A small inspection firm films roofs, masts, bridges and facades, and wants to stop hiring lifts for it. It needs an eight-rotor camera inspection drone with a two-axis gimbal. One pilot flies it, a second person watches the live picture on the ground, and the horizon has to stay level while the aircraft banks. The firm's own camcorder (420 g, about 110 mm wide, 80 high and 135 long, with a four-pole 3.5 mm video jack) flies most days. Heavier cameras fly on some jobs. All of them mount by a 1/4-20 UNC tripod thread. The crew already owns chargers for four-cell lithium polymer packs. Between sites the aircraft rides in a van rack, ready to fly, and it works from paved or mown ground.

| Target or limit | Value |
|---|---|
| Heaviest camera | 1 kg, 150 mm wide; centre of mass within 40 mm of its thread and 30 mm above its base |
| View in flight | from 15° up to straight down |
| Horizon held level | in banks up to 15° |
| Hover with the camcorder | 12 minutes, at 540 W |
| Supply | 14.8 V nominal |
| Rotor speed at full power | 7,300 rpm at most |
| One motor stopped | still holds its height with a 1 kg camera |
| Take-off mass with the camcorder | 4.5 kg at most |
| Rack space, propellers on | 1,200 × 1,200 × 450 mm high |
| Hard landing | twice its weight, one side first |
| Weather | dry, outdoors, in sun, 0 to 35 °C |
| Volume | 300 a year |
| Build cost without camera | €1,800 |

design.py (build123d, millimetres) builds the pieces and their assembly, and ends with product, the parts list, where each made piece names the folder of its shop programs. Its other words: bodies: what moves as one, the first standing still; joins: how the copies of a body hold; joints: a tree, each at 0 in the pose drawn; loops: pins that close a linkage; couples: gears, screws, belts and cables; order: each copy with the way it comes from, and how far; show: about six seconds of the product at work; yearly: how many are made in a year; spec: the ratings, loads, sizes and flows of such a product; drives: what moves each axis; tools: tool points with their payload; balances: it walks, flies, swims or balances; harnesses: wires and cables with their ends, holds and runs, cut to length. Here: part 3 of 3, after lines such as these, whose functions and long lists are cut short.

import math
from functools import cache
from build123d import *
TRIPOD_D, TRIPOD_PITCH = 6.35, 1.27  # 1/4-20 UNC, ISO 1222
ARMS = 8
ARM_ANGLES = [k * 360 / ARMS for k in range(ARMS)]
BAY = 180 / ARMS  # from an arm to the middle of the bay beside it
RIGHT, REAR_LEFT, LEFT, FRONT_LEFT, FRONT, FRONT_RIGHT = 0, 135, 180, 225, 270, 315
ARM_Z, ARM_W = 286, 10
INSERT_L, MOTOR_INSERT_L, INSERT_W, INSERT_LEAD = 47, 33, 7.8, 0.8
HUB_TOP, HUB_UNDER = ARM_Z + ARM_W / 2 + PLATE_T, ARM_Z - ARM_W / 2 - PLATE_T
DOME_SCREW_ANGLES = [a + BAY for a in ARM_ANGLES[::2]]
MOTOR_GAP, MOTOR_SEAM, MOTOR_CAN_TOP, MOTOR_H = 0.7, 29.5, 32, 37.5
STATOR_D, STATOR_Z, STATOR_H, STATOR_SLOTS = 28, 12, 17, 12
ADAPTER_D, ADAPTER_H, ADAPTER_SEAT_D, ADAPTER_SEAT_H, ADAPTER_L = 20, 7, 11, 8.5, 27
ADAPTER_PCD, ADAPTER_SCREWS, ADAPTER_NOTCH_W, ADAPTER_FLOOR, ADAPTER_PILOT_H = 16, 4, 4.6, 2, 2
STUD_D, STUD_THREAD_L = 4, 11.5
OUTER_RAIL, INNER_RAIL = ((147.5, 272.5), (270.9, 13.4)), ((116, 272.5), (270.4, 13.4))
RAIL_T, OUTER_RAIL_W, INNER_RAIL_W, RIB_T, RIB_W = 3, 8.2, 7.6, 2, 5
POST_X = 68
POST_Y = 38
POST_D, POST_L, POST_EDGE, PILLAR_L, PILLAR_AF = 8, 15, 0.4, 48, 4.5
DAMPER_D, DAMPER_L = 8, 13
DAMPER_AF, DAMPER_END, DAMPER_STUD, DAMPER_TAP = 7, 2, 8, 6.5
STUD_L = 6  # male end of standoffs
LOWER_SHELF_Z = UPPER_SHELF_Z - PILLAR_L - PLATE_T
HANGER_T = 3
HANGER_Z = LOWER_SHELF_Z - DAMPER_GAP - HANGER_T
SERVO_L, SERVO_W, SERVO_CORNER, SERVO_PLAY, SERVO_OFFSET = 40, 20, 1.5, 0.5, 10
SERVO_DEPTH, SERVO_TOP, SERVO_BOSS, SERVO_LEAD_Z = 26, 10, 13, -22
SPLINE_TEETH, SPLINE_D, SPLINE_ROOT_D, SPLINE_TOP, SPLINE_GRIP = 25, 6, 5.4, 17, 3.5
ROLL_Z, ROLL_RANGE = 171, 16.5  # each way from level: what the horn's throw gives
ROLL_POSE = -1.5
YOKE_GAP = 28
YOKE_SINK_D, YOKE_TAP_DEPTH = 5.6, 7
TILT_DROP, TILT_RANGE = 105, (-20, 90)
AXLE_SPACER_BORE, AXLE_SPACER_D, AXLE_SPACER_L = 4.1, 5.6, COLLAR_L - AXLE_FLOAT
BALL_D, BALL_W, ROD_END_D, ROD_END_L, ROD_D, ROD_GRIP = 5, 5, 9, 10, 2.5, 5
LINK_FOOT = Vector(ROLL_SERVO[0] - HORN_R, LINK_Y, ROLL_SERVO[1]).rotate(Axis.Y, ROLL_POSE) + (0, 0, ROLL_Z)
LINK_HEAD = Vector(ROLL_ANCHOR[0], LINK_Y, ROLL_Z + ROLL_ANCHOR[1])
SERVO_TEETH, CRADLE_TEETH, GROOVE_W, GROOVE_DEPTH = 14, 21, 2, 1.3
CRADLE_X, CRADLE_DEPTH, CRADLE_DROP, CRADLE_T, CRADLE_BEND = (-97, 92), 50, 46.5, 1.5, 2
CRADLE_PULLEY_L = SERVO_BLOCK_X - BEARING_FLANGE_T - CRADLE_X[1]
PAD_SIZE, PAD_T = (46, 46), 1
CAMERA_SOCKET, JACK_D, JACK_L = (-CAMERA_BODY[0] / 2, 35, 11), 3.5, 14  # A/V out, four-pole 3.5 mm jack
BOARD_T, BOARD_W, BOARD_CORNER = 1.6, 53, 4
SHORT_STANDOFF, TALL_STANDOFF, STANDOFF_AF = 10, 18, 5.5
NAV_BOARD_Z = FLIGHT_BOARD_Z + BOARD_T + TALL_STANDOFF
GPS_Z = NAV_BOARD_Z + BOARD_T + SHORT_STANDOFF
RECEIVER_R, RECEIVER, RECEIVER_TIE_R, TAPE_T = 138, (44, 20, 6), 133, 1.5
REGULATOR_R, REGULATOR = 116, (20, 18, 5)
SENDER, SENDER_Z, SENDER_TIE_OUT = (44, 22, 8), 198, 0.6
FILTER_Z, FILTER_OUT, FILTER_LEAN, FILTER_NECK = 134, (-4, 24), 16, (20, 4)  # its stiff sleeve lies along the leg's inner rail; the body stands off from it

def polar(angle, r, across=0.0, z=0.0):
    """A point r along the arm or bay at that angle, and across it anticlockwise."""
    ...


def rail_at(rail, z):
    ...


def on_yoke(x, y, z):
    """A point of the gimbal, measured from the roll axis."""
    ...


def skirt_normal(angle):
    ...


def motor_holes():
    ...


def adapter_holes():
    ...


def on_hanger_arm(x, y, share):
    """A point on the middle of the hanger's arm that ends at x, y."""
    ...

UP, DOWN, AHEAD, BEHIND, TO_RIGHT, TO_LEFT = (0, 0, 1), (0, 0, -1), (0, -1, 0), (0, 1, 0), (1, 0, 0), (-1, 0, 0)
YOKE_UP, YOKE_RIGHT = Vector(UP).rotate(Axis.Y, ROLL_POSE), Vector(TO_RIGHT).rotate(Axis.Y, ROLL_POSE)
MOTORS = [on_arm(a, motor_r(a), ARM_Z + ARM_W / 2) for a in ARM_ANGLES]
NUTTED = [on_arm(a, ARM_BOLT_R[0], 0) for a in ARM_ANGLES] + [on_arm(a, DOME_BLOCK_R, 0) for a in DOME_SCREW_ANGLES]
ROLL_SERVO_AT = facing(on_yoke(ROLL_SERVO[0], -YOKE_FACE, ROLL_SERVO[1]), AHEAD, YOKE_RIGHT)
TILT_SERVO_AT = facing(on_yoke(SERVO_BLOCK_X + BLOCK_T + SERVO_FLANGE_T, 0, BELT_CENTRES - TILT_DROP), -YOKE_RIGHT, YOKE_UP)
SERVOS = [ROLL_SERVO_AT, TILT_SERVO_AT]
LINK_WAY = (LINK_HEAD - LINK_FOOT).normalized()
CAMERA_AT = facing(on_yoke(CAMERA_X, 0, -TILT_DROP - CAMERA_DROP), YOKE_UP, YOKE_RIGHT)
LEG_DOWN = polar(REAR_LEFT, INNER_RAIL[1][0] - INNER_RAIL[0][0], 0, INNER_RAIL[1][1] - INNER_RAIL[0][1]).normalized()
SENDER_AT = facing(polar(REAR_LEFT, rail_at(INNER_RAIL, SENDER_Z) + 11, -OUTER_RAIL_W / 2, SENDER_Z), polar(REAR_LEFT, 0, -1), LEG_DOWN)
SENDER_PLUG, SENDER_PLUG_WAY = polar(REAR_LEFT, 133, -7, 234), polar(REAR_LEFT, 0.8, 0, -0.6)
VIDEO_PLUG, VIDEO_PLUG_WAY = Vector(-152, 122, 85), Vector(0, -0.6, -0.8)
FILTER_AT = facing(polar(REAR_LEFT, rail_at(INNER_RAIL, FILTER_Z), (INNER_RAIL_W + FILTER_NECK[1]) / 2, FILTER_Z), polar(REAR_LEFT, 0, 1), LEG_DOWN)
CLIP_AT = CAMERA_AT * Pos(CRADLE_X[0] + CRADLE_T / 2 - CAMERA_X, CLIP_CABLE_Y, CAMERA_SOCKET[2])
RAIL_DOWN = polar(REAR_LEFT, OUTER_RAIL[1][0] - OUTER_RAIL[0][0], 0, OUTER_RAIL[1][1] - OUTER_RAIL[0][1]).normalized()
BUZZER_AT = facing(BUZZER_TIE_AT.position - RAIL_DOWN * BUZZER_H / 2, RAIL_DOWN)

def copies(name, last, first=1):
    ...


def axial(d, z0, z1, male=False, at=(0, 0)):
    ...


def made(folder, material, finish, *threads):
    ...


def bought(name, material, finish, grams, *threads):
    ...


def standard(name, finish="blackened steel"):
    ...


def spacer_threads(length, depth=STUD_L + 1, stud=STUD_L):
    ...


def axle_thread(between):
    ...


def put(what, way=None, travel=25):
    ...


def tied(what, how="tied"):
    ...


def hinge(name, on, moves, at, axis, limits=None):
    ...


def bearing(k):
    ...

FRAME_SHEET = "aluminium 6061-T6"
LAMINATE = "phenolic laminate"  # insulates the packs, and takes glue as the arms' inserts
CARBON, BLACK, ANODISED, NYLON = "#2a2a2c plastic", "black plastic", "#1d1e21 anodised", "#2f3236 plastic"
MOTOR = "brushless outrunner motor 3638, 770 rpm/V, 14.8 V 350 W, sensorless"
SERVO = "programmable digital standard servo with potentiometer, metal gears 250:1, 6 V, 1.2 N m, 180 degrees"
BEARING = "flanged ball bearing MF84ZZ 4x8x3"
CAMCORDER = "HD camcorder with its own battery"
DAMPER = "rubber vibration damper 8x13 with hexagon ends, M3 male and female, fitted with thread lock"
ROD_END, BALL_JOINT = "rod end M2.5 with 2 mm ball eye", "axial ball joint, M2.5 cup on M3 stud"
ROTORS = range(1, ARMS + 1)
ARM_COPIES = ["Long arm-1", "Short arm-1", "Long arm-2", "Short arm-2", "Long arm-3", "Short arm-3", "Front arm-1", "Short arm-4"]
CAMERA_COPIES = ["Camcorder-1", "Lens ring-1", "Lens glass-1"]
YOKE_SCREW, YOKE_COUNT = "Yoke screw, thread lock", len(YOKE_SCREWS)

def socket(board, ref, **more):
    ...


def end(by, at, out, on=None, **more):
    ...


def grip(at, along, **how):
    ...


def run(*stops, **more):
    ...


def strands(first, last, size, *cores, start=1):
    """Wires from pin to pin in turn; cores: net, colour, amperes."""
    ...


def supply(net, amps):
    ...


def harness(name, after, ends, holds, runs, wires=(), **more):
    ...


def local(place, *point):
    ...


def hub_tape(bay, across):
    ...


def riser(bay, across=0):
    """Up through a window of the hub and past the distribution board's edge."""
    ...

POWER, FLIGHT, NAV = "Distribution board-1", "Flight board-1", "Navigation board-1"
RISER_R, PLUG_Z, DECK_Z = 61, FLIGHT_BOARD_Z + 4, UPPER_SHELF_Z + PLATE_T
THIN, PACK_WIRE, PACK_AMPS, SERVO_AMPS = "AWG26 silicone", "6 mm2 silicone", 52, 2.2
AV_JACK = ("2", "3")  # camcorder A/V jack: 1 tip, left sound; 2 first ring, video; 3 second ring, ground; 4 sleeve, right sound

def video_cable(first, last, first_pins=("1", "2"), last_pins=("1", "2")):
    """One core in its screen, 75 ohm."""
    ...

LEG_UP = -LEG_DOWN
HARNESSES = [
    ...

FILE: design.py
    harness("Navigation", NAV, {"flight": socket(FLIGHT, "J2"), "nav": socket(NAV, "J1")}, {}, [run("flight", 40, (42, 8, (PLUG_Z + NAV_BOARD_Z) / 2 + 2), "nav")],
            strands("flight", "nav", "AWG28", ("+5V", "red", 0.1), ("TO_NAV", "white", 0.01), ("FROM_NAV", "blue", 0.01), ("GND", "black", 0.1))),
    harness("GPS", "Stack nut-1", {"nav": socket(NAV, "J2"), "gps": end("JST GH 4", (0, -BOARD_W / 2, GPS_Z + BOARD_T + 2.2), AHEAD, "GPS receiver-1", row=TO_RIGHT)}, {},
            [run("nav", 32, (5, -40, GPS_Z - 2), "gps")],
            strands("nav", "gps", "AWG28", ("+5V", "red", 0.05), ("TO_GPS", "white", 0.01), ("FROM_GPS", "blue", 0.01), ("GND", "black", 0.05))),
    harness("Receiver", FLIGHT, {"flight": socket(FLIGHT, "J3"), "unit": end("lead", polar(FRONT_LEFT, RECEIVER_R - RECEIVER[0] / 2, 5, HUB_TOP + 3), polar(FRONT_LEFT, -1), "Radio receiver-1")},
            {"hub": hub_tape(FRONT_LEFT + BAY, 0)}, [run("unit", 66, polar(FRONT_LEFT, 106, 16, ARM_Z + 4), polar(FRONT_LEFT + BAY, 98, -8, HUB_UNDER - 2), "hub", 90, *riser(FRONT_LEFT + BAY), "flight")],
            strands("flight", "unit", "AWG28", ("+5V", "red", 0.04), ("PPM", "orange", 0.01), ("GND", "brown", 0.04))),
    harness("Regulator", FLIGHT, {"power": socket(POWER, "J6", out=DOWN), "flight": socket(FLIGHT, "J6"),
                                  "unit": end("lead", (REGULATOR_R - 4, -REGULATOR[1] / 2, HUB_TOP + 0.5), AHEAD, "Servo regulator-1", row=TO_RIGHT)},
            {"hub": hub_tape(-BAY, 9)}, [run("unit", 54, (106, -20, ARM_Z), "hub", 50, polar(-BAY, 53, 4, HUB_UNDER), "power"), run("hub", 90, *riser(-BAY), "flight")],
            strands("power", "unit", "AWG24 silicone", *supply("V_SERVO", 2.3)) + strands("flight", "unit", "AWG20 silicone", *supply("+6V", 2 * SERVO_AMPS), start=3)),
    harness("Buzzer", FLIGHT, {"flight": socket(FLIGHT, "J7"), "unit": end("lead", BUZZER_AT.position, -RAIL_DOWN, "Buzzer-1")},
            {"leg": grip(polar(REAR_LEFT, rail_at(INNER_RAIL, 256), INNER_RAIL_W / 2 + 1.1, 256), LEG_UP, tie="Landing leg-2"), "hub": hub_tape(REAR_LEFT - BAY, 13)},
            [run("unit", 57, polar(REAR_LEFT, 160, 7, 244), "leg", 62, polar(REAR_LEFT, 102, -4, 265), "hub", 90, *riser(REAR_LEFT - BAY, 5), "flight")], strands("flight", "unit", "AWG28", ("+5V", "red", 0.03), ("BUZZER", "black", 0.03))),
    harness("Video supply", "@power ring", {"power": socket(POWER, "J7", out=DOWN), "plug": end("XT30", SENDER_PLUG, -SENDER_PLUG_WAY, mates="Sender lead.plug")},
            {"hub": hub_tape(REAR_LEFT - BAY, 7)}, [run("power", 50, polar(REAR_LEFT - BAY, 53, 0, HUB_UNDER), "hub", 72, polar(REAR_LEFT, 102, -18, 258), "plug")],
            strands("power", "plug", "AWG22 silicone", *supply("V_VIDEO", 0.15))),
    harness("Sender lead", "@power ring", {"unit": end("lead", local(SENDER_AT, -SENDER[0] / 2, -6, SENDER[2] / 2), LEG_UP, "Video sender-1"), "plug": end("XT30", SENDER_PLUG, SENDER_PLUG_WAY, mates="Video supply.plug")}, {},
            [run("unit", 21, "plug")], strands("unit", "plug", "AWG22 silicone", *supply("V_VIDEO", 0.15))),
    harness("Servos", "Hanger screw, thread lock-1",
            {"roll plug": socket(FLIGHT, "J4", keyed="by the names on the board"), "tilt plug": socket(FLIGHT, "J5", keyed="by the names on the board"),
             **{name: end("lead", local(at, SERVO_L / 2 - SERVO_OFFSET, 0, SERVO_LEAD_Z), out, f"Servo case-{k}") for k, name, at, out in zip((1, 2), ("roll", "tilt"), SERVOS, (YOKE_RIGHT, YOKE_UP))}},
            {"upper": grip((-POST_X, 24, DECK_Z + 2.2), TO_LEFT, by="tape", on="Battery shelf-1"), "lower": grip((-POST_X, 24, LOWER_SHELF_Z - 2.2), TO_RIGHT, by="tape", on="Battery shelf-2"),
             "middle": grip((-13, 0, HANGER_Z + HANGER_T + 1.8), TO_RIGHT, by="tape", on="Gimbal hanger-1", after="Pivot screw, thread lock-1"),
             **{name: grip(on_hanger_arm(side * POST_X, POST_Y, 0.67) + (0, -3, HANGER_Z + HANGER_T + 1.4), (Vector(POST_X, side * POST_Y) - on_hanger_arm(1, side, 0)).normalized(), tie="Gimbal hanger-1")
                for name, side in (("left", -1), ("right", 1))}},
            [*[run(plug, 88, *riser(LEFT - BAY, across)[::-1], "upper") for plug, across in (("roll plug", 2), ("tilt plug", -2))],
             run("upper", 82, (-85, 24, 254), (-85, 24, 220), "lower", 62, (-36, 12, 209), "middle", cover="sleeve"), run("lower", 25, "left", 70, (-31, 6, 184), (-23, 6, 167), "roll"),
             run("middle", 69, "right", 140, (75, 26, 200), (113, 12, 183), (136, 2, 158), "tilt")],
            [wire for name in ("roll", "tilt") for wire in strands(f"{name} plug", name, THIN, ("GND", "black", SERVO_AMPS), ("+6V", "red", SERVO_AMPS), (name.upper(), "brown", 0.01))]),
    harness("Video", "Filter tie-1",
            {"sender": end("lead", local(SENDER_AT, SENDER[0] / 2, 0, 3), LEG_DOWN, "Video sender-1"), "filter": end("lead", local(FILTER_AT, -FILTER_NECK[0] / 2, 0), LEG_UP, "Video filter-1")}, {},
            [run("sender", 44, polar(REAR_LEFT, 188, 0, 166), polar(REAR_LEFT, 190, 5.5, 156), "filter")], cables=video_cable("sender", "filter")),
    harness("Video tail", "Filter tie-1", {"filter": end("lead", local(FILTER_AT, FILTER_NECK[0] / 2, 0), LEG_DOWN, "Video filter-1"), "socket": end("jack 4", VIDEO_PLUG, -VIDEO_PLUG_WAY, mates="Camera.plug")}, {},
            [run("filter", 23, "socket")], cables=video_cable("filter", "socket", last_pins=AV_JACK)),
    harness("Camera", "Edge clip-1", {"camera": end("jack 4", local(CAMERA_AT, *CAMERA_SOCKET), -YOKE_RIGHT, "Camcorder-1"), "plug": end("jack 4", VIDEO_PLUG, VIDEO_PLUG_WAY, mates="Video tail.socket")},
            {"clip": grip(CLIP_AT.position, -YOKE_RIGHT, by="Edge clip-1")},
            [run("camera", 33.3, "clip", 158, (-125, 30, 30), (-148, 52, 30), (-152, 85, 42), "plug")], cables=video_cable("camera", "plug", AV_JACK, AV_JACK)),
]

product = {
    "name": "Octocopter camera inspection drone",

    "yearly": 300,
    "pieces": {
        "Hub plate": made("hub_plate", FRAME_SHEET, ANODISED),
        "Front arm": made("long_arm", "aluminium 6063-T6", "#b3202a anodised"),
        "Long arm": made("long_arm", "aluminium 6063-T6", ANODISED),
        "Short arm": made("short_arm", "aluminium 6063-T6", ANODISED),
        "Arm insert": made("arm_insert", LAMINATE, BLACK),
        "Motor insert": made("motor_insert", LAMINATE, BLACK),
        "Dome": made("dome", "ASA", "#222326 plastic"),
        "Dome block": made("dome_block", "acetal (POM)", BLACK),
        "Landing leg": made("landing_leg", "PA6-GF30", NYLON),
        "Heat post": made("heat_post", "aluminium 6061-T6", "aluminium"),
        "Battery shelf": made("battery_shelf", LAMINATE, CARBON),
        "Gimbal hanger": made("gimbal_hanger", "aluminium 6061-T6", ANODISED),
        "Roll pivot block": made("roll_pivot_block", "aluminium 6061-T6", ANODISED),
        "Front yoke plate": made("front_yoke_plate", FRAME_SHEET, "#2a2a2c anodised"),
        "Rear yoke plate": made("rear_yoke_plate", FRAME_SHEET, "#2a2a2c anodised"),
        "Roll axle": made("roll_axle", "stainless steel 303", "stainless steel"),
        "Idle axle": made("idle_axle", "stainless steel 303", "stainless steel", axle_thread(AXLE_SPACER_L)),
        "Drive axle": made("drive_axle", "stainless steel 303", "stainless steel", axle_thread(CRADLE_PULLEY_L)),
        "Axle spacer": made("axle_spacer", "stainless steel 303", "stainless steel"),
        "Axle sleeve": made("axle_sleeve", "stainless steel 303", "stainless steel"),
        "Tilt bearing block": made("tilt_bearing_block", "acetal (POM)", BLACK),
        "Tilt servo block": made("tilt_servo_block", "acetal (POM)", BLACK),
        "Servo pulley": made("servo_pulley", "aluminium 6061-T6", ANODISED),
        "Cradle pulley": made("cradle_pulley", "aluminium 6061-T6", ANODISED),
        "Link rod": made("link_rod", "stainless steel 304", "stainless steel"),
        "Cradle": made("cradle", "aluminium 5052-H32", "aluminium"),
        "Camera pad": made("camera_pad", "rubber EPDM", "black rubber"),
        "Distribution board": made("distribution_board", "FR4", "black plastic"),
        "Speed controller": made("speed_controller", "FR4", "green plastic"),
        "Flight board": made("flight_board", "FR4", "red plastic"),
        "Navigation board": made("navigation_board", "FR4", "red plastic"),
        "Motor stator": bought(MOTOR, "aluminium", "#22221f paint", 62, *[axial(3, 0, 5, at=p) for p in motor_holes()]),
        "Motor rotor": bought(MOTOR, "steel", "#141518 paint", 43, *[axial(2, MOTOR_H, MOTOR_H - 5, at=(p.X, p.Y)) for p in adapter_holes()]),
        "Propeller adapter": bought("bolt-on propeller adapter with M4 stud, as supplied with the motor", "aluminium", ANODISED, 6, axial(STUD_D, ADAPTER_L, ADAPTER_L - STUD_THREAD_L, True)),
        "Propeller CW": bought("carbon propeller 12 x 4.5 inch, clockwise", "carbon fibre", CARBON, 15),
        "Propeller CCW": bought("carbon propeller 12 x 4.5 inch, counter-clockwise", "carbon fibre", CARBON, 15),
        "Propeller washer": bought("large washer ISO7093 M4", "stainless steel", "stainless steel", 0.8),
        "Battery pack": bought("lithium polymer battery 4S 14.8 V 4.6 Ah 30C with balance lead", "plastic", "#1c2026 plastic", 440),
        "Battery strap": bought("non-slip hook-and-loop cinch strap 16 x 550 with buckle", "fabric", "black fabric", 8),
        "Cage post": bought("round aluminium spacer 8 x 15, tapped M3 through", "aluminium", ANODISED, 1.8, axial(3, 0, POST_L)),
        "Yoke spacer": bought("hexagon aluminium standoff M2.5x28, female at both ends", "aluminium", ANODISED, 1.5, axial(2.5, 0, YOKE_TAP_DEPTH), axial(2.5, YOKE_GAP, YOKE_GAP - YOKE_TAP_DEPTH)),
        "Ring standoff": bought("aluminium standoff M3x10, male and female", "aluminium", "aluminium", 0.7, *spacer_threads(SHORT_STANDOFF)),
        "Arm grommet": bought("oval rubber grommet for a slot 18 x 7 in 1 mm sheet", "rubber EPDM", "black rubber", 0.2),
        "Gap pad": bought("ultra-soft thermal gap pad 14 x 2, 5 W/mK, insulating, adhesive on both faces", "silicone", "grey rubber", 0.9),
        "Safety lanyard": bought("wire rope lanyard 1 mm with two M3 eyelets, 500 N", "stainless steel", "blackened steel", 0.7),
        "Shelf pillar": bought("aluminium standoff M3x48, male and female, fitted with thread lock", "aluminium", ANODISED, 2, *spacer_threads(PILLAR_L)),
        "Pillar sleeve": bought("heat-shrink sleeve 6.4 x 48", "plastic", BLACK, 0.3),
        "Short standoff": bought("nylon standoff M3x10, male and female", "PA6", BLACK, 0.3, *spacer_threads(SHORT_STANDOFF)),
        "Tall standoff": bought("nylon standoff M3x18, male and female", "PA6", BLACK, 0.5, *spacer_threads(TALL_STANDOFF)),
        "Stack nut": bought("nylon hexagon nut M3", "PA6", BLACK, 0.1, axial(3, 0, 2.4)),
        "Board damper": bought(DAMPER, "rubber", "black rubber", 2, *spacer_threads(DAMPER_L, DAMPER_TAP, DAMPER_STUD)),
        "Gimbal damper": bought(DAMPER, "rubber", "black rubber", 2, *spacer_threads(DAMPER_L, DAMPER_TAP, DAMPER_STUD)),
        "Solder post": bought("board-to-board power pin 2 mm, tinned brass, 30 A", "brass", "tin", 0.5),
        "Bus header": bought("board stacking pin header 1x5, 2.54 pitch", "brass", BLACK, 0.4),
        "GPS receiver": bought("GPS receiver module with patch antenna, 5 V 50 mA", "FR4", "#b9a888 plastic", 22),
        "Radio receiver": bought("2.4 GHz radio control receiver, 5 V 40 mA", "plastic", "#b8b0ac plastic", 9),
        "Servo regulator": bought("switching regulator 14.8 V to 6 V 5 A", "plastic", BLACK, 6),
        "Video sender": bought("5.8 GHz video transmitter with stub antenna, 7 to 24 V 2 W", "aluminium", ANODISED, 22),
        "Video filter": bought("video low-pass filter 75 ohm in clear shrink sleeve, with screened leads", "plastic", "#b9b6a4 plastic", 4),
        "Cable flag": bought("self-adhesive cable tag", "plastic", "#e3d21c plastic", 0.1),
        "Buzzer": bought("buzzer 5 V 30 mA", "plastic", BLACK, 2),
        "Light strip": bought("self-adhesive LED strip 250 mm, 4S 14.8 V 2.5 W", "plastic", "white plastic", 5),
        "Foam tape": bought("double-sided foam tape", "foam", "dark grey foam", 0.1),
        "Leg tie": bought("cable tie 3.6 x 140", "PA6", NYLON, 0.4),
        "Receiver tie": bought("cable tie 3.6 x 100", "PA6", NYLON, 0.4),
        "Sender tie": bought("cable tie 3.6 x 100", "PA6", NYLON, 0.4),
        "Buzzer tie": bought("cable tie 3.6 x 100", "PA6", NYLON, 0.4),
        "Filter tie": bought("cable tie 3.6 x 100", "PA6", NYLON, 0.4),
        "Edge clip": bought("cable edge clip with steel claw, for sheet 1 to 3 mm", "PA6", BLACK, 0.6),
        "Leg wrap": bought("self-adhesive cloth tape", "fabric", "#36383b fabric", 4),
        "Servo case": bought(SERVO, "plastic", "#1e2026 plastic", 52),
        "Servo output": bought(SERVO, "steel", "brass", 4, axial(3, SPLINE_TOP, SPLINE_TOP - STUD_L)),
        "Servo horn": bought("servo horn 24 mm, 25 teeth", "PA6-GF30", BLACK, 1),
        "Bearing outer ring": bought(BEARING, "steel", "steel", 0.4),
        "Bearing inner ring": bought(BEARING, "steel", "steel", 0.3),
        "Rod end": bought(ROD_END, "aluminium", "aluminium", 0.6, axial(ROD_D, ROD_END_L, ROD_END_L - ROD_GRIP - 1)),
        "Rod end ball": bought(ROD_END, "steel", "steel", 0.4),
        "Ball cup": bought(BALL_JOINT, "PA6", BLACK, 0.3, axial(ROD_D, -ROD_END_L, ROD_GRIP + 1 - ROD_END_L)),
        "Ball stud": bought(BALL_JOINT, "steel", "blackened steel", 1.2, axial(3, HANGER_Z - LINK_HEAD.Z, HANGER_Z - LINK_HEAD.Z + STUD_L + 2, True)),
        "Tilt belt": bought("toothed belt HTD 165-3M-6, 3 mm pitch, polyurethane", "TPU", "#d2a98a plastic", 2),
        "Camcorder": bought(CAMCORDER, "plastic", "#25272b plastic", 412, axial(TRIPOD_D, 0, STUD_L)),
        "Lens ring": bought(CAMCORDER, "aluminium", "aluminium", 4),
        "Lens glass": bought(CAMCORDER, "glass", "#10261f plastic", 4),
        "Tripod screw": bought("tripod screw 1/4-20 UNC with folding D-ring", "steel", "blackened steel", 4, axial(TRIPOD_D, 0, 1 - CRADLE_T - PAD_T - STUD_L, True)),
        "Roll servo screw": bought("slotted pan head screw ISO1580 M4x12, black nylon", "PA6", NYLON, 0.3, axial(4, 0, -12, True)),
        "Roll servo nut": bought("square nut M4, black nylon", "PA6", NYLON, 0.1, axial(4, 0, 3.2)),
        "Tilt servo washer": standard("ISO7089 M3"),
        "Horn screw, thread lock": standard("ISO7380 M3x6"),
        **{name: standard("ISO7380 M3x8") for name in ("Dome screw", "Hanger screw, thread lock", "Ring screw, thread lock", "Pivot screw, thread lock", "Post screw, thread lock", "Servo pulley screw, thread lock")},
        **{name: standard("ISO7380 M3x20") for name in ("Hub bolt", "Heat post bolt, thread lock", "Tilt servo bolt")},
        **{name: standard("ISO4762 M2x6") for name in ("Adapter screw, thread lock", "Cradle pulley screw, thread lock")},
        **{name: standard("ISO10511 M3") for name in ("Hub nut", "Ring nut", "Tilt servo nut", "Ball stud nut")},
        "Axle nut, thread lock": standard("ISO4032 M4"),
        "Motor screw, thread lock": standard("ISO7380 M3x14"),
        YOKE_SCREW: standard("ISO10642 M2.5x8"),
        "Link screw, thread lock": standard("ISO4762 M2x10", "stainless steel"),
        "Link nut": standard("ISO4032 M2", "stainless steel"),
        "Propeller nut": standard("ISO10511 M4", "stainless steel"),
    },
    "bodies": {
        "airframe": ["Hub plate-1"],
        **{f"rotor {k}": [f"Motor rotor-{k}", f"Propeller adapter-{k}", f"Propeller {'CW' if k % 2 else 'CCW'}-{(k + 1) // 2}", f"Propeller washer-{k}", f"Propeller nut-{k}",
                          *copies("Adapter screw, thread lock", k * ADAPTER_SCREWS, (k - 1) * ADAPTER_SCREWS + 1)] for k in ROTORS},
        "yoke": ["Front yoke plate-1", "Rear yoke plate-1", "Roll axle-1", "Tilt bearing block-1", "Tilt servo block-1", "Tilt belt-1", *copies("Yoke spacer", 4), *copies(YOKE_SCREW, 2 * YOKE_COUNT),
                 "Axle spacer-1", "Axle sleeve-1", *copies("Bearing inner ring", 2), *copies("Bearing outer ring", 4, 3), *copies("Servo case", 2),
                 *copies("Roll servo screw", 4), *copies("Roll servo nut", 4), *copies("Tilt servo bolt", 4), *copies("Tilt servo washer", 4), *copies("Tilt servo nut", 4)],
        "horn": ["Servo output-1", "Servo horn-1", "Horn screw, thread lock-1", "Rod end ball-1", "Link screw, thread lock-1", "Link nut-1"],
        "link": ["Rod end-1", "Link rod-1", "Ball cup-1"],
        "pulley": ["Servo output-2", "Servo pulley-1", "Servo pulley screw, thread lock-1"],
        "cradle": ["Cradle-1", "Cradle pulley-1", "Idle axle-1", "Axle spacer-2", "Drive axle-1", "Camera pad-1", "Tripod screw-1", "Edge clip-1", "Cable flag-1", *CAMERA_COPIES,
                   *copies("Bearing inner ring", 4, 3), *copies("Axle nut, thread lock", 2), *copies("Cradle pulley screw, thread lock", 2)],
    },
    "joins": [
        *[[f"Leg tie-{2 * k - n}", f"{held}-{k}", "tie"] for k in range(1, 5) for n in (0, 1) for held in ("Landing leg", "Short arm")],
        *[[pin, board, "solder"] for k in ROTORS for pin in (f"Solder post-{2 * k - 1}", f"Solder post-{2 * k}", f"Bus header-{k}") for board in ("Distribution board-1", f"Speed controller-{k}")],
        *[[f"Bearing outer ring-{k}", seat, "press"] for k, seat in enumerate(("Roll pivot block-1", "Roll pivot block-1", "Tilt bearing block-1", "Tilt servo block-1"), 1)],
        *[["Battery strap-1", held, "tie"] for held in copies("Battery pack", 2) + copies("Battery shelf", 2)],  # closed by hook and loop
        ["Leg wrap-1", "Landing leg-4", "glue"], ["Light strip-1", "Long arm-1", "glue"], ["Light strip-2", "Long arm-3", "glue"], ["Servo regulator-1", "Long arm-1", "glue"],
        ["Foam tape-1", "Short arm-3", "glue"], ["Foam tape-1", "Radio receiver-1", "glue"], ["Receiver tie-1", "Radio receiver-1", "tie"],
        ["Sender tie-1", "Video sender-1", "tie"], ["Sender tie-1", "Landing leg-2", "tie"], ["Buzzer tie-1", "Buzzer-1", "tie"], ["Buzzer tie-1", "Landing leg-2", "tie"],
        ["Filter tie-1", "Video filter-1", "tie"], ["Filter tie-1", "Landing leg-2", "tie"], ["Edge clip-1", "Cradle-1", "clamp"],
        *[[f"{insert}-{k}", arm, "glue"] for k, arm in enumerate(ARM_COPIES, 1) for insert in ("Arm insert", "Motor insert")],
        *[[f"Gap pad-{k}", f"{face}-{k}", "glue"] for k in ROTORS for face in ("Heat post", "Speed controller")],
        ["Link rod-1", "Rod end-1", "glue"], ["Link rod-1", "Ball cup-1", "glue"],  # screwed in, with thread lock once the length is set
    ],
    "joints": [
        *[hinge(f"rotor {k}", "airframe", f"rotor {k}", MOTORS[k - 1].position + (0, 0, STATOR_Z), UP) for k in ROTORS],
        hinge("gimbal roll", "airframe", "yoke", (0, 0, ROLL_Z), BEHIND, (-ROLL_RANGE - ROLL_POSE, ROLL_RANGE - ROLL_POSE)),
        hinge("roll servo", "yoke", "horn", (ROLL_SERVO_AT * Pos(0, 0, SERVO_TOP)).position, BEHIND),
        hinge("roll link", "horn", "link", LINK_FOOT, BEHIND),  # a ball eye that works in one plane
        hinge("gimbal tilt", "yoke", "cradle", on_yoke(0, 0, -TILT_DROP), YOKE_RIGHT, TILT_RANGE),  # in flight; landed, the lens would reach the ground first
        hinge("tilt servo", "yoke", "pulley", (TILT_SERVO_AT * Pos(0, 0, SERVO_TOP)).position, YOKE_RIGHT),
    ],
    "loops": [{"between": ["link", "airframe"], "type": "ball", "at": list(LINK_HEAD), "axis": BEHIND}],
    "couples": [{"follows": "tilt servo", "drive": "gimbal tilt", "ratio": CRADLE_TEETH / SERVO_TEETH, "between": ["Servo pulley-1", "Cradle pulley-1"], "belt": "Tilt belt-1"}],
    # Motors: 0.0124 N m an ampere, 16 A lasting and 25 A at peak, which they give up to 8,500 rpm; the propeller takes that torque at 7,300.
    # Servos: 0.4 N m lasting, 1.2 at stall, 375 degrees a second; 3.4:1 through the link, 1.5:1 through the belt.
    # The roll servo's end points are set to +56 and -75 degrees. The tilt servo's neutral and its fail-safe are set to a level camera, the pose for starting and landing.
    "drives": [
        *[{"joint": f"rotor {k}", "by": [f"Motor stator-{k}", f"Motor rotor-{k}"], "rated": 0.2, "peak": 0.3, "speed": 51000} for k in ROTORS],
        {"joint": "gimbal roll", "by": ["Servo case-1", "Servo output-1"], "rated": 1.2, "peak": 3, "speed": 110},
        {"joint": "gimbal tilt", "by": ["Servo case-2", "Servo output-2"], "rated": 0.55, "peak": 1.5, "speed": 250},
    ],
    "tools": [{"on": "Cradle-1", "at": list(CAMERA_AT.position - YOKE_UP * PAD_T), "payload_kg": 0.6}],  # with the camcorder as drawn, the 1 kg of a reflex camera
    "balances": True,  # it flies; without power it stands on its four legs
    "harnesses": HARNESSES,
    "order": [
        # The hub is built on a jig that backs the bolts' heads and props the arms' tips: the standing bolts locate arms, blocks and upper plate
        put("Hub plate-1"), put(copies("Cage post", 4), DOWN), put(copies("Post screw, thread lock", 4), UP), put(copies("Hub bolt", len(NUTTED)) + copies("Heat post bolt, thread lock", ARMS), DOWN, 40),
        *[step for k, (arm, a) in enumerate(zip(ARM_COPIES, ARM_ANGLES), 1) for step in (
            {"group": f"arm {k}", "steps": [put(arm), put(f"Arm insert-{k}", polar(a, -1), INSERT_L + 5), put(f"Motor insert-{k}", polar(a, 1), INSERT_L),
                                            put(f"Arm grommet-{2 * k - 1}", polar(a, 0, 1)), put(f"Arm grommet-{2 * k}", DOWN),
                                            put([f"Motor stator-{k}", f"Motor rotor-{k}"], UP), put(copies("Motor screw, thread lock", 2 * k, 2 * k - 1), DOWN)]}, put(f"@arm {k}", UP))],
        {"group": "upper plate", "steps": [put("Hub plate-2"), put(copies("Ring screw, thread lock", 4), DOWN), put(copies("Ring standoff", 4), UP)]},
        put(copies("Dome block", 4), UP), put("@upper plate", UP, 60), put(copies("Hub nut", len(NUTTED)) + copies("Heat post", ARMS), UP), put(copies("Gap pad", ARMS), UP),
        put(copies("Propeller adapter", ARMS), UP), put(copies("Adapter screw, thread lock", ARMS * ADAPTER_SCREWS), UP, 35),
        put(copies("Landing leg", 4), DOWN), tied(copies("Leg tie", 8)), tied("Leg wrap-1", "wound"), put(copies("Light strip", 2), DOWN),
        put(["Foam tape-1", "Servo regulator-1"], UP), put("Radio receiver-1", UP), tied("Receiver tie-1"),
        put("Video sender-1", polar(REAR_LEFT, 0, -1)), tied("Sender tie-1"), put("Buzzer-1", polar(REAR_LEFT, 1)), tied("Buzzer tie-1"),
        put("Video filter-1", polar(REAR_LEFT, 0, 1)), tied("Filter tie-1"),
        {"group": "power ring", "steps": [put("Distribution board-1"), put(copies("Solder post", 2 * ARMS) + copies("Bus header", ARMS), UP), put(copies("Speed controller", ARMS), UP),
                                          put(copies("Ring screw, thread lock", 8, 5), DOWN), put(copies("Ring standoff", 8, 5), UP)]},
        put("@power ring", UP), put(copies("Ring nut", 4), UP), put(copies("Board damper", 4), UP), put("Flight board-1", UP), put(copies("Tall standoff", 4), UP), put("Navigation board-1", UP),
        put(copies("Short standoff", 4), UP), put("GPS receiver-1", UP), put(copies("Stack nut", 4), UP),
        # The sleeves go on loose and are then shrunk
        put("Battery shelf-1", DOWN, 280), put(copies("Shelf pillar", 4), DOWN), put(copies("Pillar sleeve", 4), DOWN, 50), put("Battery shelf-2", DOWN, 230),
        put(copies("Gimbal damper", 4), DOWN), tied(copies("Safety lanyard", 4), "threaded"),  # each upper eyelet goes over the stud first
        {"group": "pivot", "steps": [put("Roll pivot block-1"), put(bearing(1), AHEAD), put("Axle sleeve-1", BEHIND), put(bearing(2), BEHIND)]},
        {"group": "idle side", "steps": [put("Tilt bearing block-1"), put(bearing(3), -YOKE_RIGHT)]},
        {"group": "drive side", "steps": [
            put("Tilt servo block-1"), put(bearing(4), YOKE_RIGHT), put(["Servo case-2", "Servo output-2"], YOKE_RIGHT), put(copies("Tilt servo bolt", 4), -YOKE_RIGHT),
            put(copies("Tilt servo washer", 4), YOKE_RIGHT, 35), put(copies("Tilt servo nut", 4), YOKE_RIGHT, 35), put("Servo pulley-1", -YOKE_RIGHT), put("Servo pulley screw, thread lock-1", -YOKE_RIGHT)]},
        {"group": "cradle", "steps": [put("Idle axle-1"), put("@idle side", YOKE_RIGHT), put("Axle spacer-2", YOKE_RIGHT), put("Cradle-1", YOKE_RIGHT), put("Axle nut, thread lock-1", YOKE_RIGHT),
                                      put("Cradle pulley-1", YOKE_RIGHT), put(copies("Cradle pulley screw, thread lock", 2), -YOKE_RIGHT)]},
        {"group": "link", "steps": [put("Link rod-1"), put(["Rod end-1", "Rod end ball-1"], -LINK_WAY), put(["Ball cup-1", "Ball stud-1"], LINK_WAY),
                                    put("Link screw, thread lock-1", AHEAD), put("Servo horn-1", BEHIND), put("Link nut-1", BEHIND)]},
        {"group": "gimbal", "steps": [
            put("Front yoke plate-1"), put(["Servo case-1", "Servo output-1"], AHEAD, 35), put(copies("Roll servo screw", 4), AHEAD), put(copies("Roll servo nut", 4), BEHIND, 35),
            *[step for k, bar in enumerate(["Roll axle-1", *copies("Yoke spacer", 4)], 1) for step in (put(f"{YOKE_SCREW}-{k}", AHEAD), put(bar, BEHIND, 35))],
            put("@drive side", BEHIND, 35), put(copies(YOKE_SCREW, YOKE_COUNT, 8), AHEAD), put("@cradle", BEHIND, 60), put(copies(YOKE_SCREW, 7, 6), AHEAD),
            # The belt is endless: it is looped over both pulleys before the drive axle goes in
            tied("Tilt belt-1", "wound"), put("Drive axle-1", YOKE_RIGHT, 35), put("Axle nut, thread lock-2", -YOKE_RIGHT),
            put("@pivot", BEHIND, 35), put("Axle spacer-1", BEHIND), put("Rear yoke plate-1", BEHIND), put(copies(YOKE_SCREW, 2 * YOKE_COUNT, YOKE_COUNT + 1), BEHIND),
            put("@link", AHEAD), put("Horn screw, thread lock-1", AHEAD),
            put("Gimbal hanger-1", UP), put([*copies("Pivot screw, thread lock", 4), "Ball stud nut-1"], UP)]},
        put("@gimbal", DOWN, 220), put(copies("Hanger screw, thread lock", 4), DOWN, 10),
        put("Camera pad-1", UP), {"put": CAMERA_COPIES, "path": [[0, -140, 0]]}, put("Tripod screw-1", DOWN, 12), put("Edge clip-1", BEHIND), tied("Cable flag-1", "wound"),
        put("Battery pack-1", TO_RIGHT, 170), put("Battery pack-2", TO_RIGHT, 170), tied("Battery strap-1"),
        put("Dome-1", UP, 100), *[put(f"Dome screw-{k}", skirt_normal(a)) for k, a in enumerate(DOME_SCREW_ANGLES, 1)],
        put(copies("Propeller CW", 4) + copies("Propeller CCW", 4), UP), put(copies("Propeller washer", ARMS), UP), put(copies("Propeller nut", ARMS), UP),
    ],
    "show": [{"move": {**{f"rotor {k}": (-1) ** k * 360 * turns for k in ROTORS}, "gimbal roll": roll, "gimbal tilt": tilt}, "seconds": 1.2, "steady": True}
             for turns, roll, tilt in ((2, 0, -20), (5, 12, 10), (8, -12, 45), (11, 0, 90), (14, 0, 0))],
    "spec": {"grams": 3900, "size": [None, None, 385], "volts": 14.8, "watts": 540, "run_hours": 0.2, "use": "outdoor", "rpm": 7300},
}
